To: design team
Subject: kick-off, amphibious quadcopter drone

We supply rescue equipment to coastguards, harbour patrols and fire brigades. They want a quadcopter that one person carries to the water's edge, that takes off from land or water, shows what its camera sees, and drops a rescue aid beside a swimmer. Plan for 1,000 a year.

What it must do:

- Carry 3 kg slung below it, on a cord or ring up to 4 mm thick, and let go within 0.5 s of the command. The load may snatch at three times its weight.
- Weigh no more than 2.45 kg ready to fly, without the load.
- Hover for 25 minutes empty and 8 minutes with the full load.
- Stand ready to fly within 750 x 750 mm, turning blades included, and 350 mm high.
- Leave 110 mm free between a level deck and anything under the body.
- Land on the sea without a load, float there and take off again. Sealing is IP67.
- Survive a level landing on a slippery deck at 1 m/s with the full load aboard.
- Tilt the camera from level to straight down, and send live pictures over 2.5 km.
- Charge from the six-cell lithium chargers that the crews already carry (22.8 V nominal). Their approval papers allow 2.2 kW of drive power at that voltage.

How crews handle it:

- The battery is changed without tools.
- The craft is switched on and off with everything shut, and with the hand below the blades.
- Crews replace propellers and landing gear themselves. A propeller must not fit a motor that turns the other way.

Processes and suppliers are open.

## Design

**What has to float and what has to fly**

I start with weight. My budget is hull and hatch 700 g, battery 780 g, motor feet and stators 410 g, rotors 475 g, boards and trays 290 g, legs 70 g, camera and release 100 g. That is 2.83 kg before wires, already over the 2.45 kg allowed, so I use 2.83 kg empty and 5.8 kg loaded for everything that follows.

Loaded, each rotor lifts 5.8 x 9.81 / 4 = 14.2 N. A 12 inch propeller sweeps 0.073 m2, which takes an ideal 127 W per rotor, or 507 W for four. At about 56 % overall efficiency that is 40 A at 22.8 V; empty it is 13.5 A. A 10 inch propeller needs a fifth more power and cuts the loaded hover from 10 to 8.4 minutes, too close to 8. A 14 inch one, with the same 70 mm between discs, spans 781 mm, over the limit. So it is 12 inches, with motors on a 375 mm square: 680 mm over the blades. That fits without folding arms, which would need a sealed hinge round the wires of every arm.

For buoyancy I compare pontoons with a hull that is itself the float. Two pontoons holding 5.8 litres are 100 mm thick and 370 mm long; they add weight and drag, and the electronics still need a sealed box. A hollow X-shaped hull does both jobs. I estimate that it displaces 5.8 litres, so the empty craft sinks to about half its volume, near the seam at 203 mm above the feet. The hatch seat is at 245 mm and the motors stand on the pods at 226 mm.

The hull is two mouldings with 1.6 mm walls, the upper in ABS and the lower in PC-ABS. Thermoformed shells would be simpler to tool, but could not form the seal groove, the bosses and the ribs. Injection moulding asks for draft, and for cores where the rim would be thick. A tongue on the upper shell squeezes a 2.5 mm silicone sponge cord by 0.85 mm, a third. Thirty-two rim screws, about 50 mm apart along the flanks, stand outside the seal line, and one more screw with an O-ring draws each pod shut.

**Motors that run wet**

A shaft seal would drag and wear at up to 9,900 rpm, so I let the water in. The windings are epoxy-coated, the 685 bearings are stainless, and the bell and adapter drain. Each motor is a bought 500 rpm/V stator and magnet ring on a machined 6061 foot and bell. I estimate 0.26 Nm in loaded hover against 0.275 Nm rated and 0.44 Nm peak. A shim and an E-clip under the lower bearing take the thrust, for which I allow 27 N.

Four spigots on the foot pass through the pod's top and stop on an aluminium backing plate, so the screws tighten metal on metal and not on plastic that creeps. Each spigot has an O-ring. The motor's plug passes a slot that a silicone bung then shuts.

Propellers are moulded in PA6-GF30. Clockwise ones have three driving dogs and the others two, with matching notches in the adapters, so neither seats on the wrong motor.

**A load that hangs on a pin**

The simplest release is a hook on a servo arm. On an 11 mm arm a 90 N snatch puts 1 Nm on a servo rated at 0.4 Nm. Instead the line hangs on a stainless pin across a 5 mm slot in a milled frame, and the servo only draws the pin. With supports taken 10 mm apart, 90 N bends the 2.9 mm pin to 90 x 10 / 4 / 2.39 = 94 MPa. Friction is 30 N x (0.2 in the bushes + 0.5 under the line) = 21 N, or 0.23 Nm at the crank. The 9.5 mm stroke takes 51 degrees, 0.17 s at the servo's 300 degrees/s.

The camera and its cradle need much less: 25 g on a 15 mm arm is under 0.004 Nm, against 0.15 Nm rated. One tilt axis keeps it small, but the picture rolls with the craft.

**Legs**

Landing at 1 m/s brings 2.9 J. If legs and feet give about 6.4 mm, the force reaches 900 N, 225 N a foot. Skids would need the same four struts plus runners, so I use four single legs, splayed 28 degrees. On a slippery deck the force is vertical, and 225 x sin 28° over the 169 mm to the socket's mouth is 17.9 Nm. In an 8 x 6 mm tube that is about 520 MPa. Aluminium would stay bent; carbon needs its fibres along the tube, which the model doesn't specify yet.

The moulded PA6-GF30 socket has a stub 18 mm deep in a pocket of the hull, because two screws in a thin skin could not take that moment. Keels and bulkheads tie the pocket to the arm. A pinch screw holds the tube, so crews change a leg without glue.

**Heat, current and wires**

The four speed controllers lie on thermal pads on a 1.5 mm aluminium belly plate, which gives their heat to air or water. Each holds its current to 24 A: 4 x 24 x 22.8 = 2.19 kW, and 96 A against the battery's 105 A. The XT90 connector stands 90 A steadily and 120 A at peak, so full power is for short bursts. The power board, a deck with the radio link, and the flight board are stacked above. Laser cutting suits the plates at this volume.

Phase wires run inside the arms. Camera and servo leads enter through potted penetrators. The battery's two leads lie side by side so that their fields largely cancel at the compass, which sits in the antenna housing on the hatch.

**Putting it together and getting back in**

The belly plate is built up complete and screwed to the lower shell. The motors go on the upper shell, their plugs are mated in the open, and the shells close. Legs follow, then the battery tray through the hatch, the battery, the hatch and the propellers. For service the battery and tray come out through the hatch, the leads unplug there, and the belly plate drops out with its boards. The hull seam stays shut.

**Against the brief**

- Payload 3 kg: to be tested. I estimate 23 to 25.5 N a rotor at the limit, 1.6 to 1.8 times the loaded weight.
- Cord or ring of 4 mm: met, with a 5 mm slot and 5.5 mm above the pin. Release in 0.5 s: not shown yet. The servo's rating gives 0.17 s, to which the delay of radio and flight board and the servo's slowing under load must be added. Snatch: to be tested. The pin sees 94 MPa, but the thin belly plate and its welded studs carry the same load; their stress has to be worked out first, and a thicker plate is the remedy.
- Mass 2.45 kg: missed, at 2.83 kg plus wires. A battery one fifth smaller saves only 156 g and uses up most of the margin in flight time. Another 220 g or so, and the weight of the wires, would have to come out of hull, motors and rotors, so I ask the buyer whether the craft may weigh 2.83 kg plus wires. The model that follows still has the excess weight, and I hold its release until the buyer has agreed to the mass.
- Hover: about 30 and 10 minutes using 90 % of 7.5 Ah; to be tested.
- Size: met, 680 x 680 x 301 mm against 750 x 750 x 350 mm.
- Free height of 110 mm: met, 127 mm under the release frame, the lowest fitting.
- Floating and water take-off: to be tested. A dense load should stay under 1 kg afloat, or the hatch and vent come too near the water.
- IP67: to be tested, with air and then under water.
- Landing at 1 m/s: to be tested. The tube is heavily stressed: its maker must show more than 520 MPa in bending, or it needs a thicker wall. I estimate 38 MPa locally in the leg pocket, close to what ABS stands. A broken pocket can tip the craft with its blades turning, so the lower shell is moulded in PC-ABS, which stands about 55 MPa, 1.4 times that stress, and is 38 g heavier and a little dearer.
- Camera tilt: met, 0 to 90 degrees. Video: the bought link is rated for 3 km; range over water is to be tested.
- Battery voltage: met, six cells at the nominal 22.8 V. The model's pack has no balance lead, so I ask the buyer whether the chargers need one. Drive power of 2.2 kW: not shown. The 2.19 kW leaves 0.5 % for error in the current limit, which must be set lower by that error. A freshly charged pack gives 26.1 V, and 96 A is then 2.5 kW; if the papers count that too, which I also ask, each controller must be held to 21 A there.
- Battery change: met, with four thumb screws, two straps and a plug. Switching: met, by a sealed button about 100 mm below the blades.
- Propellers and legs: met, with hex keys and a 5 mm spanner for the legs' pinch nuts; the dogs keep the hands apart.

The motors' small torque margin in loaded hover is another open point: the windings' heat over 8 minutes must be worked out before release, and a longer stator fitted if they run too hot.

design.py (build123d, millimetres) builds the pieces and their assembly, and ends with product, the parts list, where each made piece names the folder of its shop programs. Its other words: bodies: what moves as one, the first standing still; joins: how the copies of a body hold; joints: a tree, each at 0 in the pose drawn; holds_by: the pair that keeps a setting, or hand, or load; loops: pins that close a linkage; cables: drawn only; order: each copy with the way it comes from, and how far; show: about six seconds of the product at work; in_place: wound, tied or threaded where it sits; carries: the load of its use; yearly: how many are made in a year; spec: the ratings, loads, sizes and flows of such a product; drives: what moves each axis; tools: tool points with their payload; balances: it walks, flies, swims or balances. Part 1 of 4:

FILE: design.py
"""Amphibious quadcopter: a sealed X hull on four legs, four wet-running outrunners, a tilting camera and a payload release."""

import math
from bisect import bisect
from functools import cache
from itertools import accumulate

from build123d import *


# Layout; the nose points to -y
MOTOR_SPAN = 375
MOTOR_R = MOTOR_SPAN / math.sqrt(2)
ARM_ANGLES = (225, 315, 45, 135)  # near left, near right, far right, far left
ROTOR_ANGLES = (-15, 0, 20, -25)
ROTOR_SENSES = (-1, 1, -1, 1)  # 1 turns counter-clockwise seen from above; neighbours turn against each other
QUARTERS = (0, 90, 180, 270)
WALL = 1.6
DRAFT, CORE_DRAFT = 1.5, 0.7
RIB_W = 1.1
COVE, ROOT_COVE = WALL / 2, 0.5  # inside corners between walls, and at the roots of ribs and lips

# Hull. Its plan is measured from the seal line: two crossed arms, filleted by the flanks, with a pod at each end
SEAM_Z = 203
ARM_HALF = 20
FLANK_R = 195
FLANK_CENTRE = (ARM_HALF + FLANK_R) * math.sqrt(2)
POD_R = 28
NECK_R, NECK_BLEND = 5, 1.5  # in plan, and in the crease where an arm runs into its pod
# side of the seam, skin beyond the seal line, height at the pods, rise to the centre, spread of that rise, fullness, depth at which it levels off
UPPER = (1, 1, 19.5, 45, 136, 2.4, None)
LOWER = (-1, -1, 13, 64, 156, 2.2, 50)
SKIN_STATIONS = range(0, 181, 12)
SKIN_LEAN = 0.05
POD_TOP_Z, POD_TOP_WALL, POD_TOP_TAPER, POD_TOP_ROUND = 226, 3, 1.8, 10
POD_BOTTOM_Z, POD_BOTTOM_TAPER, POD_BOTTOM_ROUND = 183, 0.8, 4
BELLY_Z = 156
UPPER_RIBS = ((140, 230), (195, 219))  # distance along the arm and height of the free edge
LEG_RIBS, LOWER_RIBS = ((119, 178), (157, 183)), ((172, 183), (210, 190))  # the first two back the leg's pad
KEEL_R, KEEL_L, KEEL_TOP_L, KEEL_Z, KEEL_PITCH = 141, 82, 34, 188, 6  # two ribs along the arm that tie the leg's pocket to the bulkheads, and run out at both ends
LABEL_W, LABEL_EDGES, LABEL_CORNER, LABEL_DEPTH = 52, (88, 105), 1.5, 0.3  # sunk field on the nose; its edges from the hull's centre

# Rim
RIM_TOP_Z, RIM_BOTTOM_Z = 209, 199
RIM_W, POD_RIM_W, RIM_ROUND = 8.5, 2.5, 0.9
RIM_FLOOR, RIM_SEAT_D = 2, 4.4
UPPER_CHANNEL, LOWER_CHANNEL, CHANNEL_END = (1.2, 7.1), (2.5, 7.3), 244
NECK_CORE_AT, NECK_CORE_D = (246.8, 25.5), 3  # takes the bulk out of the rim beside each pod
RIM_SCREW_OUT, RIM_SCREW_STEP, RIM_SCREW_END = 4.9, 15, 236
TAPPING_D, TAPPING_L, PILOT_D, TAPPING_CLEAR, BOSS_D = 2.2, 6.5, 1.7, 2.5, 4.6
PEG_D = 3
PEG_SHIFT, RIM_KEY_H = RIM_SCREW_STEP, 3  # the front peg stands aside for a key on the lower rim; turned, the upper shell lands on that key
CORD, GROOVE_W, GROOVE_DEPTH, TONGUE_W, SQUEEZE = 2.5, 2.6, 2.5, 1, 0.85
INSERT_L, INSERT_HOLE_L = 4, 6.5
# One screw draws each pod shut: it stands in a well of the lower shell, which stops on a boss under the motor
POD_SCREW_X, POD_BOSS_D, WELL_D, WELL_TOP, WELL_FLOOR, WELL_RIB_Z = 5.5, 9, 7, 215, 3, 197
RING_BORE, RING_CORD, RING_ROOM, RING_GROOVE = 6, 1, 0.75, 1.4  # O-ring 6 x 1, squeezed by a quarter
GLAND_DEPTH, GLAND_LEAD_IN, GLAND_LEAD_ANGLE = 2, 0.7, 20  # round a motor's spigot, with a lead-in to ISO 3601-2

# Hatch
HATCH_Z, HATCH_GAP = 245, 0.5
HATCH_ROWS = ((0, 112, 168, 26), (8, 110, 166, 25), (31, 48, 40, 14))  # height, width, length, corner
HATCH_OPENING = (80, 142, 12)
COAMING_W, COAMING_H = 1.4, 3
HATCH_SEAL_OUT = COAMING_W + GROOVE_W / 2
PAN_DRAIN_W = 12  # lets spray run out of the pan under the hatch
SCALLOP_AT, SCALLOP_D = (47, 78), 14  # bare the hatch's foot at its corners
THUMB_X, THUMB_FRONT, THUMB_SEAT_Z, THUMB_SEAT_D, THUMB_BOSS_D = 49.5, 52, 12, 12, 6.6
THUMB_REAR, HATCH_KEY = 46, (6, 1.2, 0.5)  # the hatch carries the compass: turned round, its front bosses land on two keys and miss the inserts
THUMB_D, THUMB_H, THUMB_COLLAR_D, THUMB_COLLAR_H, THUMB_L, THUMB_THREAD_L = 10, 10.5, 7, 2.5, 16, 5
THUMB_WAIST_D, THUMB_LIP = 2.3, 3  # the waist runs in a tapped lip of the hatch, which keeps the screw
TROUGH_Z, TROUGH_W, TROUGH_FLARE = 22, 29, 12
GUTTER_START, GUTTER_FALL, GUTTER_SLOPE = 15, 8, 22  # a V in the trough's floor, which falls toward the nose; degrees along and across

# Satellite antenna, from the floor of the hatch's trough
NECK_H, NECK_D, NECK_BORE, NECK_SCREW_X = 10, 12, 9, 8.4
NECK_KEY, NECK_KEY_Y = (1.6, 3, 0.3), 6.3  # clocks the compass to the hatch
NECK_RING_D, NECK_RING_BORE, NECK_RING_H = 26, 22, 11.5
ANTENNA_R, ANTENNA_SEAM, ANTENNA_TOP, ANTENNA_LIP = 31.5, 24, 32, 2
CUP_FLARE = ((17, NECK_H, 3), (26, 19.5, 6), (ANTENNA_R - 0.3, 22, 2))
SAT_Z, SAT_D, PATCH_W, PATCH_H = 20, 46, 25, 4
SAT_HOLES = ((-18.5, 0), (16.5, 0))  # uneven, so that the board fits one way only
SAT_SCREWS = [(-x, y) for x, y in SAT_HOLES]  # the board lies face down, with its compass toward the nose and away from the battery's leads
# The barometer lies in the mushroom, which a bung on the lead shuts off from the hull and which breathes through a membrane of its own
NECK_BUNG_D, NECK_BUNG_L, NECK_BUNG_HEAD, NECK_BUNG_HOLE = 10, 8, (12, 1), 2.1
NECK_FUNNEL_D, NECK_FUNNEL_L = 8, 5  # room in the bung for the lead's six wires to spread to their plug
STATIC_PORT_D, STATIC_PORT_AT, MEMBRANE_D, MEMBRANE_T = 5, 0.48, 9, 0.3  # the port's place as a share of the cup's flank
# The hatch hangs on a tether that is laced into the coiled satellite lead, and is a turn shorter; a clip grips the lead at each end
SAT_LEAD_D, TETHER_D, COIL_R, COIL_PITCH, COIL_TURNS = 2.4, 1.2, 8, 5, 5
HATCH_ANCHOR, HATCH_ANCHOR_Z, TRAY_ANCHOR = (-18, 30), 16, (-18, 65.5)
LEAD_CLIP_W, LEAD_CLIP_T, EYE_D, EYE_T, EYE_BARREL = 5, 0.8, 5, 0.6, (2.4, 3, 6.5)  # the barrel's diameter, start and end

# Hull fittings
VENT_R, VENT_D, VENT_H, VENT_PAD = 102, 17, 7, 0.8
BUTTON_X, BUTTON_Z, BUTTON_D, BUTTON_BEZEL_D, BUTTON_CAP_D = -66, 181, 8, 11.5, 6
BUTTON_L, BUTTON_SEAT, BUTTON_STROKE = 16, 4, 1.5
BUTTON_PAD, BUTTON_GRIP, BUTTON_PAD_DRAFT = 0.2, 2.6, 68  # flat seats for the bezel's O-ring and for the nut, which blend into the skin
BUTTON_PITCH, BUTTON_THREAD_L, BUTTON_NUT, BUTTON_GLAND = 0.75, 9, (11, 2.5), (1.25, 0.78)  # M8 x 0.75 panel thread, and the groove for an O-ring 8 x 1
TAPE_R, TAPE_W, TAPE_T = 168, 25, 0.3
FITTING_D, FITTING_FLAT, RING_NUT_D, RING_NUT_H = 12, 0.8, 17, 3  # M12 x 1 panel thread with a flat

# Motor, from the underside of its foot
MOTOR_Z = POD_TOP_Z
FOOT_D, FOOT_H = 32, 7
MOTOR_PCD = 25  # standard motor face: 4 x M3 on a 25 circle
# Four spigots pilot the foot and stop on the backing plate, so that the screws are tight on metal; a rubber pad on that plate, squeezed by a fifth, clamps the pod's top against the foot
MOTOR_PAD_T, MOTOR_PAD_SQUEEZE, MOTOR_PAD_HOLE = 1.5, 0.3, 6.2
SPIGOT_D, SPIGOT_L, SPIGOT_CHAMFER = RING_BORE, POD_TOP_WALL + MOTOR_PAD_T - MOTOR_PAD_SQUEEZE, 0.3
FOOT_THREAD_L, FOOT_DRILL_L = 3, 4.2  # blind, so that no water runs down the screws into the pod
TUBE_D, TUBE_SHOULDER_D, TUBE_BORE, TUBE_TOP = 15, 17, 9.5, 26
BEARING_BORE, BEARING_D, BEARING_W, BEARING_RING_D = 5, 11, 5, 6.9  # bearing 685
SEAT_D, JOURNAL_D = BEARING_D - 0.014, BEARING_BORE - 0.016  # N7 and f7: the shaft slides through the bearings by hand
CLIP_SLOT_W, CLIP_SLOT_H = 10, 3
RING_SPACER_BORE, RING_SPACER_COLLAR = BEARING_BORE + 0.2, (TUBE_BORE - 0.3, 2, 5)  # between the inner rings; its collar (diameter, from, to) centres it for the shaft
LEAD_X, LEAD_R, LEAD_PITCH, LEAD_D, LEAD_HOLE, LEAD_WINDOW_D = 12, 1.5, 3.5, 2.2, 1.9, 6.4
LEAD_SLOT, BUNG_SQUEEZE = (15, 7), 0.4  # the slot in the pod passes the motor's MR30 plug, and a bung on the leads shuts it
BUNG_LAND, BUNG_T, BUNG_SINK, BUNG_SLEEVE_D = 1.2, 2.4, 0.3, 6  # bung and sleeve have room to swell round the leads
STATOR_D, STATOR_Z, STATOR_H, STATOR_YOKE_D, SLOTS, TOOTH_W, END_TURN = 40, 12.5, 12, 21, 12, 2.6, 3
AIR_GAP, MAGNETS, MAGNET_W = 0.4, 14, 7.5  # N42SH magnets
CAN_T, CAN_LIP_T, CAN_LIP_H = 1.4, 0.9, 2.7  # the steel can closes the magnets' flux, and is bored to a lip for the bell's spigot
BELL_D, CAN_Z, BELL_SEAM, BELL_TOP, BELL_ROUND = 46, 7, 28, 39, 3.5
BELL_BORE, BELL_WEB, BELL_SPIGOT_H, BELL_WINDOWS, BELL_WINDOW_D, BELL_WINDOW_R = 42.2, 2, 2.5, 6, 8, 14.8
BELL_NECK_D, ADAPTER_Z = 19, 41
ADAPTER_D, ADAPTER_H = 27.5, 17
ADAPTER_BORE, ADAPTER_FLOOR, ADAPTER_PILOT, ADAPTER_PCD, DRAIN_D, DRAIN_R = 24.5, 2, 9, 14, 2, 10.5
DOG_W, DOG_H = 6, 3
DOGS_CCW, DOGS_CW = 2, 3  # a propeller seats only on an adapter of its own hand
SHAFT_D, SHAFT_COLLAR_D, SHAFT_END, SHAFT_TOP, SHAFT_THREAD_L, SHAFT_PRESS = 6, 7.8, 0.5, 67, 11, 0.02
SHIM_T, END_PLAY, CLIP_T, CLIP_GROOVE_D = 0.5, 0.1, 0.7, 4
BACKING_T, BACKING_W, BACKING_CORNER, BACKING_BOSS_HOLE = 2, 27.2, 4.8, POD_BOSS_D + 0.6

# Propeller, 12 x 4.8 inch, from the underside of its hub
PROP_Z = ADAPTER_Z + ADAPTER_H
HUB_L, HUB_W, HUB_H, BLADE_Z = 54, 42, 8, 5  # a lens that is drawn out along the blades, and is widest at their height
BLADE_EDGE = 0.8
HUB_BOWL = ((0, 31, 29), (1.7, 43, 36), (BLADE_Z - BLADE_EDGE / 2, HUB_L, HUB_W))  # height, length, width
HUB_CROWN = ((BLADE_Z + BLADE_EDGE / 2, HUB_L, HUB_W), (7, 44, 38), (HUB_H, 35, 34))
HUB_BOSS_D, HUB_FLOOR, HUB_RIB_W, HUB_CORE_D, HUB_DRAIN_R = 11, 2.2, 1.6, 5.4, 10
HUB_POCKET = ((HUB_FLOOR, 31, 28), (4, 43, 32), (HUB_H + 1, 44, 33))  # cored from above, between six ribs
COVER_D, COVER_H, COVER_GAP, COVER_BORE = 35, 4, 3, 4.3  # the cover stands clear of the hub, on its neck
COVER_NECK_D, COVER_PILOT_D, COVER_PILOT_L = 14, SHAFT_D + 0.1, 2  # the neck centres on the shaft's end
# radius, leading edge, trailing edge, rise of the leading edge over the hub's rim, pitch angle, camber, thickness
BLADE_ROWS = (
    (17.5, 10, -10, 0, 0, 0, 4),
    (24, 9.5, -9.5, 0.2, 1.2, 0, 4.2),
    (32, 11, -12, 1.8, 10, 0.4, 3.9),
    (42, 13, -16, 2.9, 14, 0.8, 3.4),
    (55, 14, -18, 3.2, 14, 1.1, 2.9),
    (70, 14, -18, 3.4, 13, 1.2, 2.5),
    (90, 13, -17, 3.5, 11.5, 1.2, 2.1),
    (110, 11.5, -15, 3.5, 10, 1, 1.8),
    (130, 9, -12.5, 3.5, 8.5, 0.8, 1.5),
    (144, 6.5, -10, 3.4, 7.5, 0.6, 1.3),
    (152.5, 2.5, -7.5, 3, 7, 0.3, 1.2),
)

# Legs, along their own axis from the pad under the arm
LEG_R, LEG_Z, LEG_SPLAY = 140, 168, 28
LEG_D, LEG_BORE, LEG_FIT, LEG_DRAFT = 8, 6, 0.1, 0.6
SOCKET_D, SOCKET_DOWN = 12.5, 15
# The socket's stub stands in a pocket of the hull, whose walls take the moment of a landing: outboard at the mouth, and inboard on a flat at the stub's top
SOCKET_UP, SOCKET_END, SOCKET_CORNER, SOCKET_CORE_D, SOCKET_VENT_D = 18, 3.5, 2, 7.2, 4
LEG_POCKET_IN, LEG_POCKET_H, LEG_POCKET_WALL, LEG_POCKET_PLAY = 11.6, 19.2, 3, 0.1
LEG_FLANGE, LEG_FLANGE_X, LEG_FLANGE_T = (16, 30, 6), 0.6, 3  # it lies sunk in the hull's skin
LEG_PAD, LEG_PAD_X = (18.5, 30.6, 6), 1.5
LEG_HOLES = ((1.5, -10.5), (1.5, 10.5))
LEG_INSERT_L, LEG_INSERT_HOLE_L = 6, 8
# The pointed tab is the two ears of the slit collar; one screw draws them together on the tube
TAB_W, TAB_ROOT, TAB_TIP, TAB_POINT = 5.4, (-7.5, -4.5), (-16.5, -9), 1.2
SLIT_W, PINCH_AT, PINCH_CLEAR = 1.2, (-10, -9.5), 2.7
SLEEVE_D, SLEEVE_BEAD_D, SLEEVE_L = 11, 12.5, 29
# The sleeve is the foot's ferrule: pushed down over the rubber's neck, it squeezes that on the tube by a quarter
FOOT_BORE, FOOT_NECK_D, FOOT_NECK_L, FERRULE_BORE, FERRULE_L = 7.8, 9.6, 9, 9.3, 12
LEG_TUBE_L, FOOT_TIP_D, FOOT_TIP_L = 199.5, 10.4, 54
LEG_L = (LEG_Z - FOOT_TIP_D / 2) / math.cos(math.radians(LEG_SPLAY)) + FOOT_TIP_D / 2

# Belly plate, which is the heat spreader too
PLATE_Z, PLATE_T, PLATE_W, PLATE_CORNER, PLATE_GAP = 157, 1.5, 144, 14, 0.4
PLATE_TOP = PLATE_Z + PLATE_T
BELLY_GASKET_T, BELLY_GASKET_W, BELLY_LAND_Z = 2, 2.5, PLATE_TOP + 1.3  # the gasket is stuck in a groove inside the screws, and the plate stops on the shell
BELLY_OPENING, BELLY_GROOVE, BELLY_SCREW_OUT, BELLY_SCREW_PITCH = (122, 122, 5), (1.2, 4), 68.5, 46  # the groove's sides from the opening
BELLY_PEG = (BELLY_SCREW_PITCH / 2, -BELLY_SCREW_OUT)  # the plate carries the gyroscope, and goes on one way only
DATA_PORT, PAYLOAD_PORT = (22.5, 46, 2.5), (49.5, -22.5, 9)  # x, y, height of the barrel
CAP_D, CAP_H = 19.5, 10
CAP_THREAD, CAP_FLOOR, CAP_SEAL_D, CAP_SEAL_DEPTH, CAP_CORD, PORT_THREAD_L, PORT_INSIDE = 14, 1.2, 17.7, 1.2, 1.5, 6, 7
# Each outside unit has a penetrator on its lead; the lead's plug passes the hole and the ring nut
GLANDS = ((-40, 10, 270), (-52, 24, 90), (34.5, -10, 270))  # x, y and the way out, for tilt servo, release servo and camera
GLAND_D, GLAND_H, GLAND_INSIDE, SIGNAL_D = 14, 3.5, 6, 1.8
GLAND_THREAD, GLAND_PITCH, GLAND_NUT_D = 10, 0.75, 14  # each ring nut stands 2 from the boards and 4 from the next nut
STUD_L, STUD_FLANGE_D, STUD_FLANGE_T = 8, 4.5, 0.8  # M3 weld stud, ISO 13918 PT, which leaves the plate unpierced
STUD_RECESS_D, STUD_RECESS = 5, 1  # room for its flange

BATTERY_VOLTS, MOTOR_AMPS = 22.8, 24
BOARD_T, PAD_T = 1.6, 1
ESC_AT, ESC_SIZE = (29, -46), (60, 26)
ESC_HOLES = ((-25.5, -8.5), (25.5, 0))
ESC_PHASES = ((-1, 0), (8, 0), (17, 0))
ESC_SIGNAL, ESC_MINUS, ESC_PLUS = (-23.5, 9.5), (-16.5, 10), (-10.5, 10)
ESC_Z = PLATE_TOP + STUD_FLANGE_T  # the board squeezes its pad, and stops on the studs' flanges
POWER_W, STACK_XY, STANDOFF_D, STANDOFF_H, DECK_SPACER_H = 60, 25.5, 5, 8, 12
POWER_Z = PLATE_TOP + STANDOFF_H
DECK_Z, DECK_T, DECK_W, DECK_WINDOW = POWER_Z + BOARD_T + DECK_SPACER_H, 1.5, 62, 20
FLIGHT_W, DAMPER_D, DAMPER_H, DAMPER_STUD, DAMPER_THREAD = 56, 7, 8, 6, 4
FLIGHT_PITCH = 30.5  # standard flight board pattern, M3
FLIGHT_Z = DECK_Z + DECK_T + DAMPER_H
LINK_AT, LINK_SIZE, LINK_HOLES = (28, -46), (50, 26, 6), (44, 20)
HARNESS_X, LINK_PLUG_X, SAT_PLUG_X, DATA_PLUG_X, LAMP_PLUG_Y, PAYLOAD_PLUG_Y = -10.5, 14, -14, 17, -14, -11
SERVO_PLUG_YS, BUTTON_PLUG_X = (4, 15.5), -12
INLINE_Z, INLINE_BODY, INLINE_L, INLINE_PITCH, BUTTON_LEAD_D = 180, (10, 4.5, 1), 8, 3.6, 1.2  # the connector in the button's leads stands under the hatch, tied to a spacer of the tray
TIE_W, TIE_T = 5, 1
PLUG_RISE, SERVO_PLUG_RISE = 2.2, 3
TRAY_POST_XY, TRAY_BOSS_Z, TRAY_SPACER_H, TRAY_T, TRAY_SIZE = (32, 65.5), 168.5, 30, 2, (78, 140, 11)  # the tray and its screws pass the hatch opening
TRAY_Z = TRAY_BOSS_Z + TRAY_SPACER_H
TRAY_WALL_T, TRAY_WALL_H, TRAY_WALL_L, TRAY_WALL_OUT = 1.4, 12, 128, 1.3  # the walls stiffen the tray, and locate the battery
TRAY_STUB_H = 7  # bosses for the battery's socket and the lead clip
TRAY_WINDOWS = ((0, -39, 50, 30), (0, -4, 50, 28), (0, 31, 50, 30))
BATTERY_Y, BATTERY_SIZE, BATTERY_MAT, BATTERY_MAT_T = -4, (70, 112, 50), (6, 104, 2), 1
BATTERY_Z = TRAY_Z + TRAY_T + BATTERY_MAT_T
HOOD_Y, HOOD_SIZE, HOOD_H, HANDLE_SIZE = 11, (22, 10, 2), 8, (56, 15, 6)  # the battery's leads leave a hood on its top; the handle's span, width and rise
STRAP_X, STRAP_YS, STRAP_W, STRAP_T = 37.6, (-34, 26), 16, 1.2
XT90_AT, XT90_BODY, XT90_PINS, XT90_SCREWS = (9, 62), (22, 11), 11, 29  # XT90 connector
XT90_BELOW, XT90_ABOVE, XT90_PLUG_TOP, XT90_FLANGE_T = 12, 9, 21, 2
MR30_BODY, MR30_L, MR30_R, MR30_Z = (5.2, 13.4, 1.5), 10, 92, 200  # MR30 connector; it hangs in each motor's leads
AERIAL_R, AERIAL_SIZE, AERIAL_FEED_R = 167.5, (50, 10, 0.4), 150  # under the ridges of the rear arms: square to each other, clear of the battery, and where water runs off

# Servos: z is the output's axis, from the top of the case
SERVO_SIZE, SERVO_OFFSET, SERVO_EAR_Z, SERVO_EAR_T, SERVO_SCREWS = (24, 12, 16), 6, 4.5, 1.5, 29
SERVO_COLLAR_H, SERVO_LEAD_UP, RELEASE_SERVO_H = 1.5, 3, 27
SPLINE_D, SPLINE_ROOT, SPLINE_TEETH = 5, 4.4, 15
BRACKET_T, POST_W, POST_OVER = 2.5, 5, 3
SERVO_Z = PLATE_Z - BRACKET_T - SERVO_SIZE[1] / 2

# Camera, from the tilt axis
TILT_Y = -44
CRADLE_W, CRADLE_DROP, CRADLE_TOP, CRADLE_FRONT, CRADLE_EAR_R, SHEET_T = 30, 15.5, 2.5, 14, 5, 2
CAMERA_FRONT, CAMERA_SCREWS = 16, ((-5, -6), (5, -6))
LENS_X, LENS_D, TORCH_X, TORCH_D, LENS_H = 4.5, 11, -7.5, 5, 1.2
PIVOT_D, PIVOT_BORE, PIVOT_BARB_D, PIVOT_GAP, LUG_T, LUG_W = 6, 3, 6.3, 0.8, 3.2, 11
LEAD_GAP = 2.2  # cheek, lug and bush are slit, so that the camera's lead is laid in from the side
TILT_SERVO_X, TILT_SERVO_Y = -CRADLE_W / 2 - SERVO_COLLAR_H, TILT_Y + SERVO_OFFSET
CAMERA_STUDS = ((-9, -22.5), (9, -22.5))

# Release; the load's line hangs under the centre of the hull
STUB_W, STUB_Z, STUB_CHAMFER = 8.4, 127, 1.5
JAW_GAP, JAW_TOP, FRONT_CHEEK, REAR_CHEEK = 5, 145, 5, 12
PIN_D, PIN_Z, PIN_STROKE, DOWEL_D, CRANK_PIN_L = 3, 138, 9.5, 2.5, 6
PIN_PLAY, PIN_SPARE = 0.1, 1  # room for salt; how far the open pin draws back into its cheek
PIN_HEAD_D, PIN_HEAD_FRONT, PIN_HEAD_REAR, FORK_W = 8, 6.5, 3.2, 3.2  # from the cross pin
PIN_BUSH_D, PIN_BUSH_L = 4.5, 5  # standard plain bush 3 x 4.5 x 5
DOWEL_SEAT, DOWEL_EYE = DOWEL_D - 0.02, DOWEL_D + 0.1
CRANK_Y, CRANK_ARM, CRANK_HUB_R, CRANK_W = 38.5, 11, 4.5, 6.5
ROD_L, ROD_W, ROD_T = 12, 6, 3  # the link stays within 3 degrees of the pin's axis, so it cannot cock the pin
CRANK_SWING = math.degrees(math.asin(PIN_STROKE / 2 / CRANK_ARM))
CRANK_PIN_Y, CRANK_PIN_Z = CRANK_Y - PIN_STROKE / 2, SERVO_Z - CRANK_ARM * math.cos(math.radians(CRANK_SWING))
ROD_RISE = math.degrees(math.asin((CRANK_PIN_Z - PIN_Z) / ROD_L))
RELEASE_SERVO_X = SERVO_EAR_Z - STUB_W / 2
RELEASE_SERVO_Y = CRANK_Y - SERVO_OFFSET
CRANK_X = RELEASE_SERVO_X + SERVO_COLLAR_H
DOWEL_Y = CRANK_PIN_Y - ROD_L * math.cos(math.radians(ROD_RISE))
PIN_L = DOWEL_Y + PIN_STROKE - JAW_GAP / 2 - PIN_SPARE
RELEASE_STUDS = ((-10, 0), (10, 0), (8, 47))

ON_BASE = (Align.CENTER, Align.CENTER, Align.MIN)
HANGING = (Align.CENTER, Align.CENTER, Align.MAX)


# Shared sketches and features


def half_section(corners):
    """The half section of a round piece from (radius, z) corners; a third number rounds that corner."""
    with BuildSketch(Plane.XZ) as section:
        with BuildLine():
            Polyline(*[corner[:2] for corner in corners], close=True)
        make_face()
        for radius, z, *rounding in corners:
            if rounding:
                fillet(section.vertices().sort_by_distance((radius, z, 0))[0], rounding[0])
    return section.sketch


def turned(corners):
    with BuildPart() as piece:
        revolve(half_section(corners), axis=Axis.Z)
    return piece.part


def rounded(z, width, length, corner, grow=0):
    with BuildSketch(Plane.XY.offset(z)) as outline:
        RectangleRounded(width + 2 * grow, length + 2 * grow, corner + grow)
    return outline.sketch


def band(z, size, inner, outer):
    """The strip between two offsets of a rounded rectangle."""
    return rounded(z, *size, outer) - rounded(z, *size, inner)


def drafted(size, tip_z, root_z, grow=0, draft=DRAFT):
    """A rounded block that has its size at its tip, and widens toward its root."""
    spread = abs(root_z - tip_z) * math.tan(math.radians(draft))
    with BuildPart() as block:
        loft([rounded(root_z, *size, grow + spread), rounded(tip_z, *size, grow)], ruled=True)
    return block.part


def post(diameter, tip_z, root_z, draft=DRAFT):
    """A round boss or core pin that has its diameter at its tip, and widens toward its root."""
    root = diameter / 2 + abs(root_z - tip_z) * math.tan(math.radians(draft))
    return turned([(0, tip_z), (diameter / 2, tip_z), (root, root_z), (0, root_z)])


def inside_corners(piece, turn=45):
    """The edges at which two faces of a piece fold toward each other by more than turn degrees."""
    sides = {}
    for face in piece.faces():
        for edge in face.edges():
            sides.setdefault(edge, []).append(face)
    corners = []
    for edge, faces in sides.items():
        if len(faces) == 2 and edge.length > 0.01:
            middle = edge @ 0.5
            first, second = (face.normal_at(middle) for face in faces)
            if first.get_angle(second) > turn and not faces[0].is_inside(middle - (second - first * first.dot(second)).normalized() * 0.05, 0.01):
                corners.append(edge)
    return corners


def square(x, y):
    return [(-x, -y), (x, -y), (x, y), (-x, y)]


def round_about(places, angles=QUARTERS):
    """Each place in plan, turned about the z axis by each angle."""
    return [tuple(Vector(place).rotate(Axis.Z, angle))[:2] for angle in angles for place in places]


def bolt_circle(diameter):
    return round_about([(diameter / 2, 0)], ARM_ANGLES)


def flank_place(angle):
    radius = FLANK_R - RIM_SCREW_OUT
    return radius * math.sin(math.radians(angle)), radius * math.cos(math.radians(angle)) - FLANK_CENTRE


RIM_SCREWS = round_about([flank_place((k - 2.5) * RIM_SCREW_STEP) for k in range(6)]) + round_about([(RIM_SCREW_END, side * (ARM_HALF + RIM_SCREW_OUT)) for side in (-1, 1)], ARM_ANGLES)
RIM_KEY = flank_place(0)
RIM_PEGS = [flank_place(PEG_SHIFT), *round_about([RIM_KEY], QUARTERS[1:])]
NECK_CORES = round_about([(NECK_CORE_AT[0], side * NECK_CORE_AT[1]) for side in (-1, 1)], ARM_ANGLES)
BELLY_SCREWS = round_about([(k * BELLY_SCREW_PITCH, BELLY_SCREW_OUT) for k in (-1, 0, 1)])
MOTOR_SPIGOTS = round_about([(MOTOR_R + x, y) for x, y in bolt_circle(MOTOR_PCD)], ARM_ANGLES)
POD_SCREWS = round_about([(MOTOR_R + POD_SCREW_X, 0)], ARM_ANGLES)
THUMB_SCREWS = [(side * THUMB_X, y) for y in (-THUMB_FRONT, THUMB_REAR) for side in (-1, 1)]
LEAD_PLACES = [(x - LEAD_X, y) for x, y in round_about([(LEAD_R, 0)], (240, 0, 120))]
FOOT_WINDOWS = round_about([(-LEAD_X, 0)])  # the first passes the leads; the others lighten the foot, and two drain into the clip's slot
LEG_SCREWS = round_about([(LEG_R + x, y) for x, y in LEG_HOLES], ARM_ANGLES)
ESC_STUDS = round_about([(ESC_AT[0] + x, ESC_AT[1] + y) for x, y in ESC_HOLES])
LINK_SCREWS = [(LINK_AT[0] + x / 2, LINK_AT[1] + y / 2) for x, y in square(*LINK_HOLES)]
XT90_HOLES = [(XT90_AT[0] + side * XT90_SCREWS / 2, XT90_AT[1]) for side in (-1, 1)]
SERVO_HOLES = [side * SERVO_SCREWS / 2 for side in (-1, 1)]  # from the middle of the case
POST_YS = [side * (SERVO_SIZE[0] + POST_W + 0.4) / 2 for side in (-1, 1)]
SPLINE = [tuple(Vector((SPLINE_ROOT if k % 2 else SPLINE_D) / 2, 0).rotate(Axis.Z, k * 180 / SPLINE_TEETH))[:2] for k in range(2 * SPLINE_TEETH)]


# Hull


def hull_section(x, form, inset):
    """The skin of the front flank at x, from the rim up to the ridge of the arm."""
    side, grow, at_pod, rise, spread, full, level = form
    radius = FLANK_R - grow + inset
    rim = FLANK_CENTRE - math.sqrt(radius**2 - x**2) if x < radius * math.sqrt(0.5) else x + (ARM_HALF + grow - inset) * math.sqrt(2)
    fine = []
    for k in range(401):
        turn = k * math.pi / 800
        out, up = math.cos(turn) ** (2 / full) * (k < 400), math.sin(turn) ** (2 / full)
        height = up * (at_pod - inset + rise * math.exp(-(2 * x**2 + out * (rim**2 - x**2)) / spread**2))
        if level:
            height /= (1 + (height / (level - inset)) ** 10) ** 0.1
        fine.append(Vector(x, -math.sqrt(x**2 + out * ((rim - SKIN_LEAN * height) ** 2 - x**2)), SEAM_Z + side * height))
    run = [0, *accumulate((b - a).length for a, b in zip(fine, fine[1:]))]
    step = run[-1] / 12
    spots = [(bisect(run, k * step) - 1, k * step) for k in range(1, 12)]
    points = [fine[0], *(fine[i] + (fine[i + 1] - fine[i]) * ((s - run[i]) / (run[i + 1] - run[i])) for i, s in spots), fine[-1]]
    ends = [(b - a).normalized() * step for a, b in (fine[:2], fine[-2:])]
    return Wire([Edge.make_spline(points, ends, parameters=list(range(13)), scale=False)])


@cache
def hull_body(form, inset=0):
    """One side of the hull without its pods: half a flank is lofted, mirrored and repeated four times."""
    flank = Shell.make_loft([hull_section(x, form, inset) for x in SKIN_STATIONS]).face()
    end = flank.edges().sort_by(Axis.X)[-1]
    rim, ridge = sorted((end @ 0, end @ 1), key=lambda point: point.Y)
    heel = Vector(ridge.X, ridge.Y, SEAM_Z)
    tip = Face(Wire([end, Edge.make_line(ridge, heel), Edge.make_line(heel, rim)]))
    faces = [half.rotate(Axis.Z, angle) for face in (flank, tip) for half in (face, face.mirror(Plane.YZ)) for angle in QUARTERS]
    seam = [edge for face in faces for edge in face.edges() if abs((edge @ 0.5).Z - SEAM_Z) < 0.001]
    return Solid(Shell([*faces, Face(Wire(seam))]))


def skin_plane(form, start, way):
    """The plane that touches the skin where a line from outside meets it, with z pointing out."""
    point, normal = hull_body(form).find_intersection_points(Axis(start, way))[0]
    return Plane(point, z_dir=normal)


@cache
def vent_plane():
    ridge = skin_plane(UPPER, (*round_about([(VENT_R, 0.01)], ARM_ANGLES)[1], 400), (0, 0, -1))
    return ridge.offset(VENT_PAD)


@cache
def button_plane():
    return skin_plane(LOWER, (BUTTON_X, -400, BUTTON_Z), (0, 1, 0)).offset(BUTTON_PAD)


def arms_plan(grow):
    with BuildSketch() as plan:
        for angle in ARM_ANGLES[:2]:
            Rectangle(2 * MOTOR_R, 2 * (ARM_HALF + grow), rotation=angle)
        fillet(plan.vertices().sort_by_distance((0, 0, 0))[:4], FLANK_R - grow)
    return plan.sketch


def hull_plan(z, grow, pod_grow=None):
    """The seal line, moved outward by grow."""
    pod_grow = grow if pod_grow is None else pod_grow
    with BuildSketch(Plane.XY.offset(z)) as plan:
        add(arms_plan(grow))
        with PolarLocations(MOTOR_R, 4, start_angle=45):
            Circle(POD_R + pod_grow)
        necks = [corner for corner in plan.vertices() if MOTOR_R - POD_R < Vector(corner).length < MOTOR_R]
        fillet(necks, NECK_R - pod_grow)
    return plan.sketch


def seal_band(z, width):
    return hull_plan(z, width / 2) - hull_plan(z, -width / 2)


def rim_channels(edges, mouth_z, floor_z, taper=0):
    """The hollows of the rim along the four flanks, each with a coved floor."""
    with BuildPart() as channels:
        with BuildSketch(Plane.XY.offset(mouth_z)) as plan:
            add(arms_plan(edges[1]))
            add(arms_plan(edges[0]), mode=Mode.SUBTRACT)
            Rectangle(2 * CHANNEL_END, 2 * CHANNEL_END, rotation=45, mode=Mode.INTERSECT)
            fillet(plan.vertices().sort_by_distance((0, 0, 0))[-16:], 1.5)
        extrude(amount=floor_z - mouth_z, taper=taper)
        fillet(channels.edges().group_by(Axis.Z)[-1], ROOT_COVE)
    return channels.part


def inner_edges(piece, z):
    """Where walls rise from the level faces at z."""
    return [edge for face in piece.faces().filter_by(Plane.XY) if abs(face.center().Z - z) < 0.001 for wire in face.inner_wires() for edge in wire.edges()]


def with_pods(form, pod, wall=0):
    """One side of the hull with its four pods, blended where the arms run into them."""
    with BuildPart() as hull:
        add(hull_body(form, wall) if wall else hull_body(form))
        with PolarLocations(MOTOR_R, 4, start_angle=45):
            add(pod(wall))
        middles = [(edge, edge @ 0.5) for edge in hull.edges().filter_by(GeomType.BSPLINE)]
        fillet([edge for edge, (x, y, z) in middles if POD_R + NECK_R > MOTOR_R - math.hypot(x, y) > 0 and abs(z - SEAM_Z) > 0.5], NECK_BLEND + wall)
    return hull.part


def hatch_pan(wall=0):
    """The hollow that the hatch stands in, scalloped at its corners."""
    with BuildPart() as pan:
        add(drafted(HATCH_ROWS[0][1:], HATCH_Z - wall, HATCH_Z + 30, HATCH_GAP + wall, draft=4))
        if not wall:
            fillet(pan.edges().group_by(Axis.Z)[0], ROOT_COVE)
        with Locations(*square(*SCALLOP_AT)):
            add(post(SCALLOP_D + 2 * wall, HATCH_Z - wall, HATCH_Z + 15, draft=10))
    return pan.part


def upper_pod(wall=0):
    radius, top = POD_R + UPPER[1] - wall, POD_TOP_Z - wall * POD_TOP_WALL / WALL
    return turned([(0, SEAM_Z), (radius, SEAM_Z), (radius - POD_TOP_TAPER, top, POD_TOP_ROUND - wall), (0, top)])


def lower_pod(wall=0):
    radius, bottom = POD_R + LOWER[1] - wall, POD_BOTTOM_Z + wall
    return turned([(0, SEAM_Z), (radius, SEAM_Z), (radius - POD_BOTTOM_TAPER, bottom, POD_BOTTOM_ROUND - wall), (0, bottom)])


def arm_ribs(ribs, side):
    """Bulkheads across one arm, which stop short of the seam to pass the motor leads."""
    with BuildPart() as bulkheads:
        for along, edge in ribs:
            with BuildSketch(Plane.XZ):
                root = edge + side * 20
                Polygon((along - RIB_W / 2, edge), (along + RIB_W / 2, edge), (along + RIB_W / 2 + 0.3, root), (along - RIB_W / 2 - 0.3, root), align=None)
            extrude(amount=2.5 * ARM_HALF, both=True)
    return bulkheads.part


def upper_room(wall):
    """The inside of the upper shell, less the pan under the hatch and its bosses."""
    with BuildPart() as room:
        add(with_pods(UPPER, upper_pod, wall))
        add(hatch_pan(wall), mode=Mode.SUBTRACT)
        fillet(room.edges(Select.NEW), ROOT_COVE)
        with Locations(*THUMB_SCREWS):
            add(post(4 + 2 * wall, HATCH_Z - INSERT_HOLE_L - wall, HATCH_Z), mode=Mode.SUBTRACT)
        with Locations(*POD_SCREWS):
            add(post(POD_BOSS_D, WELL_TOP, POD_TOP_Z), mode=Mode.SUBTRACT)
    return room.part


def upper_outside():
    """The upper skin on its rim, with the rim's hollows, the tongue and the pegs."""
    with BuildPart() as hollows:
        add(rim_channels(UPPER_CHANNEL, SEAM_Z, RIM_TOP_Z - WALL, taper=1))
        with Locations(*RIM_SCREWS, *RIM_PEGS):
            add(post(BOSS_D, SEAM_Z, RIM_TOP_Z, draft=1), mode=Mode.SUBTRACT)
    with BuildPart() as rim:
        extrude(hull_plan(SEAM_Z, RIM_W, POD_RIM_W), RIM_TOP_Z - SEAM_Z, taper=DRAFT)
        fillet(rim.edges().group_by(Axis.Z)[-1], RIM_ROUND)
        add(with_pods(UPPER, upper_pod))
        fillet(inner_edges(rim.part, RIM_TOP_Z), COVE)
        add(hollows.part, mode=Mode.SUBTRACT)
        with Locations(*NECK_CORES):
            add(post(NECK_CORE_D, RIM_TOP_Z - WALL, SEAM_Z, CORE_DRAFT), mode=Mode.SUBTRACT)
        tongue = GROOVE_DEPTH - CORD + SQUEEZE
        extrude(seal_band(SEAM_Z - tongue, TONGUE_W), tongue)
        with Locations(*[(x, y, SEAM_Z) for x, y in RIM_PEGS]):
            Cone(PEG_D / 2 - 0.3, PEG_D / 2, tongue, align=HANGING)
        with Locations(*[(x, y, SEAM_Z) for x, y in RIM_SCREWS]):
            Cylinder(PILOT_D / 2, TAPPING_L - RIM_FLOOR + 0.5, align=ON_BASE, mode=Mode.SUBTRACT)
    return rim.part


def lead_slot(grow=0):
    """The slot in a pod for the motor's plug and leads, with the arm toward -x."""
    length, width = LEAD_SLOT
    with BuildSketch() as slot:
        with Locations(((length - width) / 2 - LEAD_X, 0)):
            SlotOverall(length + 2 * grow, width + 2 * grow)
    return slot.sketch


def motor_face():
    """The holes that a motor's spigots and leads pass through."""
    with BuildSketch() as face:
        with Locations(*bolt_circle(MOTOR_PCD)):
            Circle(SPIGOT_D / 2 + 0.1)
        add(lead_slot())
    return face.sketch


def label_field():
    """The skin that is taken off the nose; its upper and lower edges follow the flank."""
    with BuildPart() as field:
        with BuildSketch(Plane.XY.offset(RIM_TOP_Z)) as plan:
            with Locations((0, -FLANK_CENTRE)):
                Circle(FLANK_CENTRE - LABEL_EDGES[0])
                Circle(FLANK_CENTRE - LABEL_EDGES[1], mode=Mode.SUBTRACT)
            Rectangle(LABEL_W, FLANK_CENTRE, align=(Align.CENTER, Align.MAX), mode=Mode.INTERSECT)
            fillet(plan.vertices(), LABEL_CORNER)
        extrude(amount=HATCH_Z - RIM_TOP_Z)
        add(hull_body(UPPER, LABEL_DEPTH), mode=Mode.SUBTRACT)
    return field.part


def upper_moulding():
    with BuildPart() as room:
        add(upper_room(WALL))
        with PolarLocations(0, 4, start_angle=45):
            add(arm_ribs(UPPER_RIBS, 1), mode=Mode.SUBTRACT)
        fillet(room.edges(Select.NEW), ROOT_COVE)
        with Locations(vent_plane()):
            add(post(RING_NUT_D + 1, -WALL - 2 * VENT_PAD, 1, draft=25), mode=Mode.SUBTRACT)
    with BuildPart() as shell:
        add(upper_outside())
        add(label_field(), mode=Mode.SUBTRACT)
        with Locations(vent_plane()):
            add(post(VENT_D + 0.5, 0, -4, draft=25))
        add(hatch_pan(), mode=Mode.SUBTRACT)
        # Coaming, with the groove for the hatch gasket
        extrude(rounded(HATCH_Z, *HATCH_OPENING, 2 * HATCH_SEAL_OUT), COAMING_H)
        extrude(band(HATCH_Z, HATCH_OPENING, COAMING_W, COAMING_W + GROOVE_W), COAMING_H, mode=Mode.SUBTRACT)
        add(drafted(HATCH_OPENING, HATCH_Z + COAMING_H + 1, HATCH_Z - 2 * WALL), mode=Mode.SUBTRACT)
        with Locations(*[(x, y, HATCH_Z) for x, y in THUMB_SCREWS]):
            Cylinder(2, INSERT_HOLE_L, align=HANGING, mode=Mode.SUBTRACT)
        with Locations((-THUMB_X, THUMB_FRONT), (THUMB_X, THUMB_FRONT)):
            add(drafted(HATCH_KEY, HATCH_Z + COAMING_H, HATCH_Z))
        with Locations(*[(0, side * HATCH_ROWS[0][2] / 2, HATCH_Z) for side in (-1, 1)]):
            Cylinder(PAN_DRAIN_W / 2, COAMING_H, align=ON_BASE, mode=Mode.SUBTRACT)
        # Motor seats, with an O-ring's gland round each spigot
        with BuildSketch(Plane.XY.offset(POD_TOP_Z)):
            with PolarLocations(MOTOR_R, 4, start_angle=45):
                add(motor_face())
        extrude(amount=-POD_TOP_WALL, mode=Mode.SUBTRACT)
        with Locations(*[(x, y, POD_TOP_Z) for x, y in MOTOR_SPIGOTS]):
            Cylinder(SPIGOT_D / 2 + RING_ROOM, GLAND_DEPTH, align=HANGING, mode=Mode.SUBTRACT)
            add(post(SPIGOT_D + 2 * RING_ROOM, -GLAND_LEAD_IN, 0, GLAND_LEAD_ANGLE), mode=Mode.SUBTRACT)
        with Locations(*[(x, y, WELL_TOP) for x, y in POD_SCREWS]):
            Cylinder(2, INSERT_HOLE_L, align=ON_BASE, mode=Mode.SUBTRACT)
        add(room.part, mode=Mode.SUBTRACT)
    return shell.part


def make_upper_shell():
    with BuildPart() as shell:
        add(upper_moulding())
        with Locations(vent_plane()):
            Hole(FITTING_D / 2 + 0.1, depth=5)
    return shell.part


def leg_pad(tip_z, root_z, grow=0):
    """A drafted block at the leg's place on the arm along +x."""
    return Pos(LEG_R + LEG_PAD_X, 0) * drafted(LEG_PAD, tip_z, root_z, grow, draft=3)

def pocket_section(height, wall):
    """At a height over the leg's pad: outboard it follows the slanted stub, and inboard it is square and upright."""
    half = SOCKET_D / 2 + LEG_POCKET_PLAY + wall - height * math.tan(math.radians(CORE_DRAFT))
    centre, back = -height * math.tan(math.radians(LEG_SPLAY)), height * math.tan(math.radians(CORE_DRAFT)) - LEG_POCKET_IN - LEG_POCKET_PLAY - wall
    with BuildSketch(Plane.XY.offset(LEG_Z + height)) as section:
        with Locations((LEG_R + centre, 0)):
            Ellipse(half / math.cos(math.radians(LEG_SPLAY)), half)
            Rectangle(SOCKET_D + 2 * wall, 4 * half, align=(Align.MAX, Align.CENTER), mode=Mode.SUBTRACT)
            Rectangle(centre - back, 2 * half, align=(Align.MAX, Align.CENTER))
        fillet(section.vertices().sort_by(Axis.X)[:2], WALL / 2 + wall / 2)
    return section.sketch


def leg_pocket(wall=0):
    with BuildPart() as pocket:
        loft([pocket_section(height, wall) for height in (BELLY_Z - LEG_Z, LEG_POCKET_H + wall)], ruled=True)
    return pocket.part


def lower_room(wall):
    """The inside of the lower shell, less the pans over the belly plate and the leg sockets, and their bosses."""
    plate = (PLATE_W, PLATE_W, PLATE_CORNER)
    with BuildPart() as room:
        add(with_pods(LOWER, lower_pod, wall))
        split(bisect_by=Plane.XY.offset(BELLY_Z + wall))
        add(drafted(plate, PLATE_TOP + wall, BELLY_Z, PLATE_GAP + wall), mode=Mode.SUBTRACT)
        fillet(inner_edges(room.part, BELLY_Z + wall), COVE)
        add(drafted(BELLY_OPENING, BELLY_LAND_Z + wall, PLATE_TOP, BELLY_GROOVE[1] + wall), mode=Mode.SUBTRACT)
        with Locations(*BELLY_SCREWS):
            add(post(3.5 + 2 * wall, PLATE_TOP + INSERT_L + 1 + wall, PLATE_TOP), mode=Mode.SUBTRACT)
        with PolarLocations(0, 4, start_angle=45):
            add(leg_pad(LEG_Z + wall, BELLY_Z, wall), mode=Mode.SUBTRACT)
            add(leg_pocket(LEG_POCKET_WALL), mode=Mode.SUBTRACT)
        with Locations(*LEG_SCREWS):
            add(post(4 + 2 * wall, LEG_Z + LEG_INSERT_HOLE_L + wall, LEG_Z), mode=Mode.SUBTRACT)
    return room.part


def lower_outside():
    """The lower skin under its rim, with the rim's hollows, holes and key."""
    with BuildPart() as rim:
        with BuildSketch(Plane((0, 0, SEAM_Z), x_dir=(1, 0, 0), z_dir=(0, 0, -1))):
            add(hull_plan(0, RIM_W, POD_RIM_W))
        extrude(amount=SEAM_Z - RIM_BOTTOM_Z, taper=DRAFT)
        add(with_pods(LOWER, lower_pod))
        fillet(inner_edges(rim.part, RIM_BOTTOM_Z), COVE)
        split(bisect_by=Plane.XY.offset(BELLY_Z))
        add(rim_channels(LOWER_CHANNEL, RIM_BOTTOM_Z, SEAM_Z - RIM_FLOOR), mode=Mode.SUBTRACT)
        with Locations(*[(x, y, SEAM_Z - RIM_FLOOR) for x, y in RIM_SCREWS]):
            Cylinder(RIM_SEAT_D / 2, ROOT_COVE, align=HANGING, mode=Mode.SUBTRACT)
        with Locations(*[(x, y, SEAM_Z) for x, y in RIM_SCREWS]):
            Hole(TAPPING_CLEAR / 2, depth=RIM_FLOOR)
        with Locations(*[(x, y, SEAM_Z) for x, y in RIM_PEGS]):
            Hole(PEG_D / 2 + 0.1, depth=RIM_FLOOR)
        with Locations(RIM_KEY):
            add(post(PEG_D - 0.3, SEAM_Z + RIM_KEY_H, SEAM_Z))
    return rim.part


def leg_ribs():
    """The two keels through a leg's pocket."""
    with BuildPart() as keel:
        with BuildSketch(Plane.XZ):
            Polygon((KEEL_R - KEEL_L / 2, BELLY_Z), (KEEL_R + KEEL_L / 2, BELLY_Z), (KEEL_R + KEEL_TOP_L / 2, KEEL_Z), (KEEL_R - KEEL_TOP_L / 2, KEEL_Z), align=None)
        extrude(amount=WALL, both=True)
        with Locations((KEEL_R, 0)):
            add(drafted((2 * KEEL_L, RIB_W, 0.3), KEEL_Z, BELLY_Z, draft=CORE_DRAFT), mode=Mode.INTERSECT)
    with BuildPart() as ribs:
        with GridLocations(0, KEEL_PITCH, 1, 2):
            add(keel.part)
        add(arm_ribs(LEG_RIBS, -1))
    return ribs.part


def pod_well():
    """The well of a pod screw, with the groove for its O-ring."""
    with BuildPart() as well:
        add(post(WELL_D + 2 * WALL, WELL_TOP, POD_BOTTOM_Z + WALL / 2, CORE_DRAFT))
        with Locations((0, 0, WELL_TOP)):
            Hole(1.7, depth=WELL_FLOOR + 1)
        with BuildSketch(Plane.XY.offset(WELL_TOP)):
            Circle((RING_BORE + RING_CORD + RING_GROOVE) / 2)
            Circle((RING_BORE + RING_CORD - RING_GROOVE) / 2, mode=Mode.SUBTRACT)
        extrude(amount=-RING_ROOM, mode=Mode.SUBTRACT)
    return well.part


def lower_moulding():
    with BuildPart() as room:
        add(lower_room(WALL))
        with PolarLocations(0, 4, start_angle=45):
            add(leg_ribs(), mode=Mode.SUBTRACT)
        fillet(room.edges(Select.NEW), ROOT_COVE)
        with PolarLocations(0, 4, start_angle=45):
            add(arm_ribs(LOWER_RIBS, -1), mode=Mode.SUBTRACT)
        with Locations(*POD_SCREWS):
            with PolarLocations(0, 2, angular_range=180):
                add(drafted((2 * (POD_R + POD_SCREW_X / 2), RIB_W, 0.3), WELL_RIB_Z, POD_BOTTOM_Z, draft=CORE_DRAFT), mode=Mode.SUBTRACT)
        fillet(room.edges(Select.NEW).filter_by(lambda edge: (edge @ 0.5).Z < WELL_RIB_Z - ROOT_COVE), ROOT_COVE)
        with Locations(*square(*TRAY_POST_XY)):
            add(post(4 + 2 * WALL, TRAY_BOSS_Z, BELLY_LAND_Z), mode=Mode.SUBTRACT)
        with Locations(button_plane()):
            add(post(BUTTON_NUT[0] + 3, -BUTTON_GRIP, -1, BUTTON_PAD_DRAFT), mode=Mode.SUBTRACT)
    with BuildPart() as shell:
        add(lower_outside())
        with Locations(button_plane()):
            add(post(BUTTON_BEZEL_D + 0.5, 0, -WALL, BUTTON_PAD_DRAFT))
        # Leg pads, each with the pocket for its socket
        with PolarLocations(0, 4, start_angle=45):
            add(leg_pad(LEG_Z, BELLY_Z - 1), mode=Mode.SUBTRACT)
            add(leg_pocket(), mode=Mode.SUBTRACT)
        with Locations(*[(x, y, LEG_Z) for x, y in LEG_SCREWS]):
            Cylinder(2, LEG_INSERT_HOLE_L, align=ON_BASE, mode=Mode.SUBTRACT)
        # Seat of the belly plate, with the groove for its gasket
        add(drafted((PLATE_W, PLATE_W, PLATE_CORNER), PLATE_TOP, BELLY_Z - 1, PLATE_GAP), mode=Mode.SUBTRACT)
        extrude(band(PLATE_TOP, BELLY_OPENING, *BELLY_GROOVE), BELLY_LAND_Z - PLATE_TOP, mode=Mode.SUBTRACT)
        extrude(rounded(PLATE_TOP, *BELLY_OPENING), BELLY_LAND_Z + WALL - PLATE_TOP, mode=Mode.SUBTRACT)
        with Locations(BELLY_PEG):
            add(post(PEG_D - 0.3, PLATE_Z, PLATE_TOP, draft=5))
        with Locations(*[(x, y, PLATE_TOP) for x, y in BELLY_SCREWS]):
            Cylinder(1.75, INSERT_L + 1, align=ON_BASE, mode=Mode.SUBTRACT)
        with Locations(*[(x, y, TRAY_BOSS_Z) for x, y in square(*TRAY_POST_XY)]):
            Cylinder(2, INSERT_HOLE_L, align=HANGING, mode=Mode.SUBTRACT)
        extrude(seal_band(SEAM_Z - GROOVE_DEPTH, GROOVE_W), GROOVE_DEPTH, mode=Mode.SUBTRACT)
        add(room.part, mode=Mode.SUBTRACT)
        with Locations(*POD_SCREWS):
            add(pod_well())
            add(post(WELL_D, WELL_TOP - WELL_FLOOR, POD_BOTTOM_Z, CORE_DRAFT), mode=Mode.SUBTRACT)
    return shell.part


def make_lower_shell():
    with BuildPart() as shell:
        add(lower_moulding())
        with Locations(button_plane()):
            Hole(BUTTON_D / 2 + 0.1, depth=5)
    return shell.part


def make_hull_gasket():
    with BuildPart() as gasket:
        extrude(seal_band(0, CORD), CORD)
    return gasket.part


def arm_tape(form, low, high):
    """Reflective tape round one side of the arm along +x."""
    with BuildPart() as tape:
        with Locations((TAPE_R + TAPE_W / 2, 0, low)):
            Box(TAPE_W, 4 * ARM_HALF, high - low, align=ON_BASE)
        add(hull_body(form, -TAPE_T), rotation=(0, 0, 45), mode=Mode.INTERSECT)
        add(hull_body(form, -0.02), rotation=(0, 0, 45), mode=Mode.SUBTRACT)
    return tape.part


def make_upper_tape():
    return arm_tape(UPPER, RIM_TOP_Z + 0.5, HATCH_Z)


def make_lower_tape():
    return arm_tape(LOWER, BELLY_Z, RIM_BOTTOM_Z - 0.5)


# Hatch and satellite antenna


def gutter(drop):
    """A V that starts just over the trough's floor and deepens toward the nose."""
    fall, slope = (math.tan(math.radians(angle)) for angle in (GUTTER_FALL, GUTTER_SLOPE))
    top = TROUGH_Z + 1 - drop
    with BuildPart() as vee:
        for y in (GUTTER_START - 3, HATCH_OPENING[1] / 2):
            depth = 1 + fall * (y - GUTTER_START)
            with BuildSketch(Plane.XZ.offset(y)):
                Polygon((0, top - depth), (depth / slope, top), (-depth / slope, top), align=None)
        loft(ruled=True)
    return vee.part


def trough(wall):
    """The hollow that the antenna stands in, open toward the nose."""
    with BuildPart() as hollow:
        with Locations((0, TROUGH_W / 2 - 50)):
            add(drafted((TROUGH_W, 100, TROUGH_W / 2 - 0.5), TROUGH_Z - wall, HATCH_ROWS[2][0] + 2, wall, draft=TROUGH_FLARE))
        fillet(hollow.edges().group_by(Axis.Z)[0], COVE + wall)
    return hollow.part


def hatch_roof(wall=0):
    """The hatch's outside; with a wall, the room under it."""
    (base, *foot), (eaves, *shoulder), (top, *crown) = HATCH_ROWS
    with BuildPart() as roof:
        loft([rounded(base, *foot, -wall), rounded(eaves - 0.65 * wall, *shoulder, -wall), rounded(top - 1.1 * wall, *crown, -0.2 * wall)], ruled=True)
        fillet(roof.edges().group_by(Axis.Z)[2], 6 - wall)
        if wall:
            fillet(roof.edges().group_by(Axis.Z)[-1], WALL)
            add(hatch_tongue(), mode=Mode.SUBTRACT)
            fillet(roof.edges(Select.NEW), ROOT_COVE)
        add(trough(wall) + gutter(1.1 * wall), mode=Mode.SUBTRACT)
        if wall:
            fillet(roof.edges(Select.NEW), ROOT_COVE)
    return roof.part


def hatch_tongue():
    tip = CORD - SQUEEZE
    with BuildPart() as tongue:
        add(drafted(HATCH_OPENING, tip, TROUGH_Z, HATCH_SEAL_OUT + TONGUE_W / 2, draft=1))
        add(drafted(HATCH_OPENING, TROUGH_Z, tip, HATCH_SEAL_OUT - TONGUE_W / 2 - 0.35, draft=1), mode=Mode.SUBTRACT)
    return tongue.part


def thumb_seat(wall=0):
    return post(THUMB_SEAT_D + 2 * wall, THUMB_SEAT_Z - wall, HATCH_ROWS[2][0], draft=5)


def hatch_moulding():
    with BuildPart() as room:
        add(hatch_roof(WALL))
        with Locations(*THUMB_SCREWS):
            add(thumb_seat(WALL), mode=Mode.SUBTRACT)
            add(post(THUMB_BOSS_D, 0, THUMB_SEAT_Z, draft=1), mode=Mode.SUBTRACT)
        with Locations(HATCH_ANCHOR):
            add(post(BOSS_D, HATCH_ANCHOR_Z, HATCH_ROWS[2][0], draft=1), mode=Mode.SUBTRACT)
    with BuildPart() as hatch:
        add(hatch_roof())
        with Locations(*THUMB_SCREWS):
            add(post(THUMB_SEAT_D - 1, THUMB_SEAT_Z, HATCH_ROWS[1][0] - 3, draft=2))
            add(thumb_seat(), mode=Mode.SUBTRACT)
        add(room.part, mode=Mode.SUBTRACT)
        with Locations(*THUMB_SCREWS):
            add(post(3.4, THUMB_SEAT_Z - THUMB_LIP, 0, CORE_DRAFT), mode=Mode.SUBTRACT)
        with Locations(HATCH_ANCHOR):
            add(post(PILOT_D - 0.1, HATCH_ANCHOR_Z + TAPPING_L + 2, HATCH_ANCHOR_Z, CORE_DRAFT), mode=Mode.SUBTRACT)
        with Locations((0, 0, TROUGH_Z)):
            Hole(NECK_D / 2 + 0.1, depth=WALL)
            with GridLocations(2 * NECK_SCREW_X, 0, 2, 1):
                Hole(TAPPING_CLEAR / 2, depth=WALL)
        extrude(Pos(0, NECK_KEY_Y) * rounded(TROUGH_Z, *NECK_KEY, 0.15), -WALL, mode=Mode.SUBTRACT)
    return hatch.part


def make_hatch():
    with BuildPart() as hatch:
        add(hatch_moulding())
        with Locations(*[(x, y, THUMB_SEAT_Z) for x, y in THUMB_SCREWS]):
            Hole(1.5, depth=THUMB_LIP + 1)
    return hatch.part


def make_hatch_gasket():
    with BuildPart() as gasket:
        extrude(band(0, HATCH_OPENING, HATCH_SEAL_OUT - CORD / 2, HATCH_SEAL_OUT + CORD / 2), CORD)
    return gasket.part


THUMB_KNOB = [(THUMB_COLLAR_D / 2, 0), (THUMB_COLLAR_D / 2, THUMB_COLLAR_H), (THUMB_D / 2 - 0.6, THUMB_COLLAR_H), (THUMB_D / 2, THUMB_COLLAR_H + 0.6), (THUMB_D / 2, THUMB_H - 0.6), (THUMB_D / 2 - 0.6, THUMB_H)]
THUMB_TIP = [(1.1, -THUMB_L), (1.5, 0.4 - THUMB_L)]
THUMB_WAIST = [(1.5, THUMB_THREAD_L - THUMB_L), (THUMB_WAIST_D / 2, THUMB_THREAD_L + 1 - THUMB_L), (THUMB_WAIST_D / 2, 0, 0.3)]


def make_thumb_screw():
    return turned([(0, -THUMB_L), *THUMB_TIP, *THUMB_WAIST, *THUMB_KNOB, (0, THUMB_H)])


def cup_room(wall):
    (floor, _, _), (waist, waist_z, _), (_, brim_z, _) = CUP_FLARE
    lip = ANTENNA_R - WALL - 0.1 - 0.75 * wall
    return turned([(0, NECK_H + wall), (floor - 0.45 * wall, NECK_H + wall, 1.5), (waist - 0.55 * wall, waist_z + 0.85 * wall), (lip - 0.1, brim_z + 0.4 * wall), (lip, ANTENNA_SEAM + ANTENNA_LIP), (0, ANTENNA_SEAM + ANTENNA_LIP)])
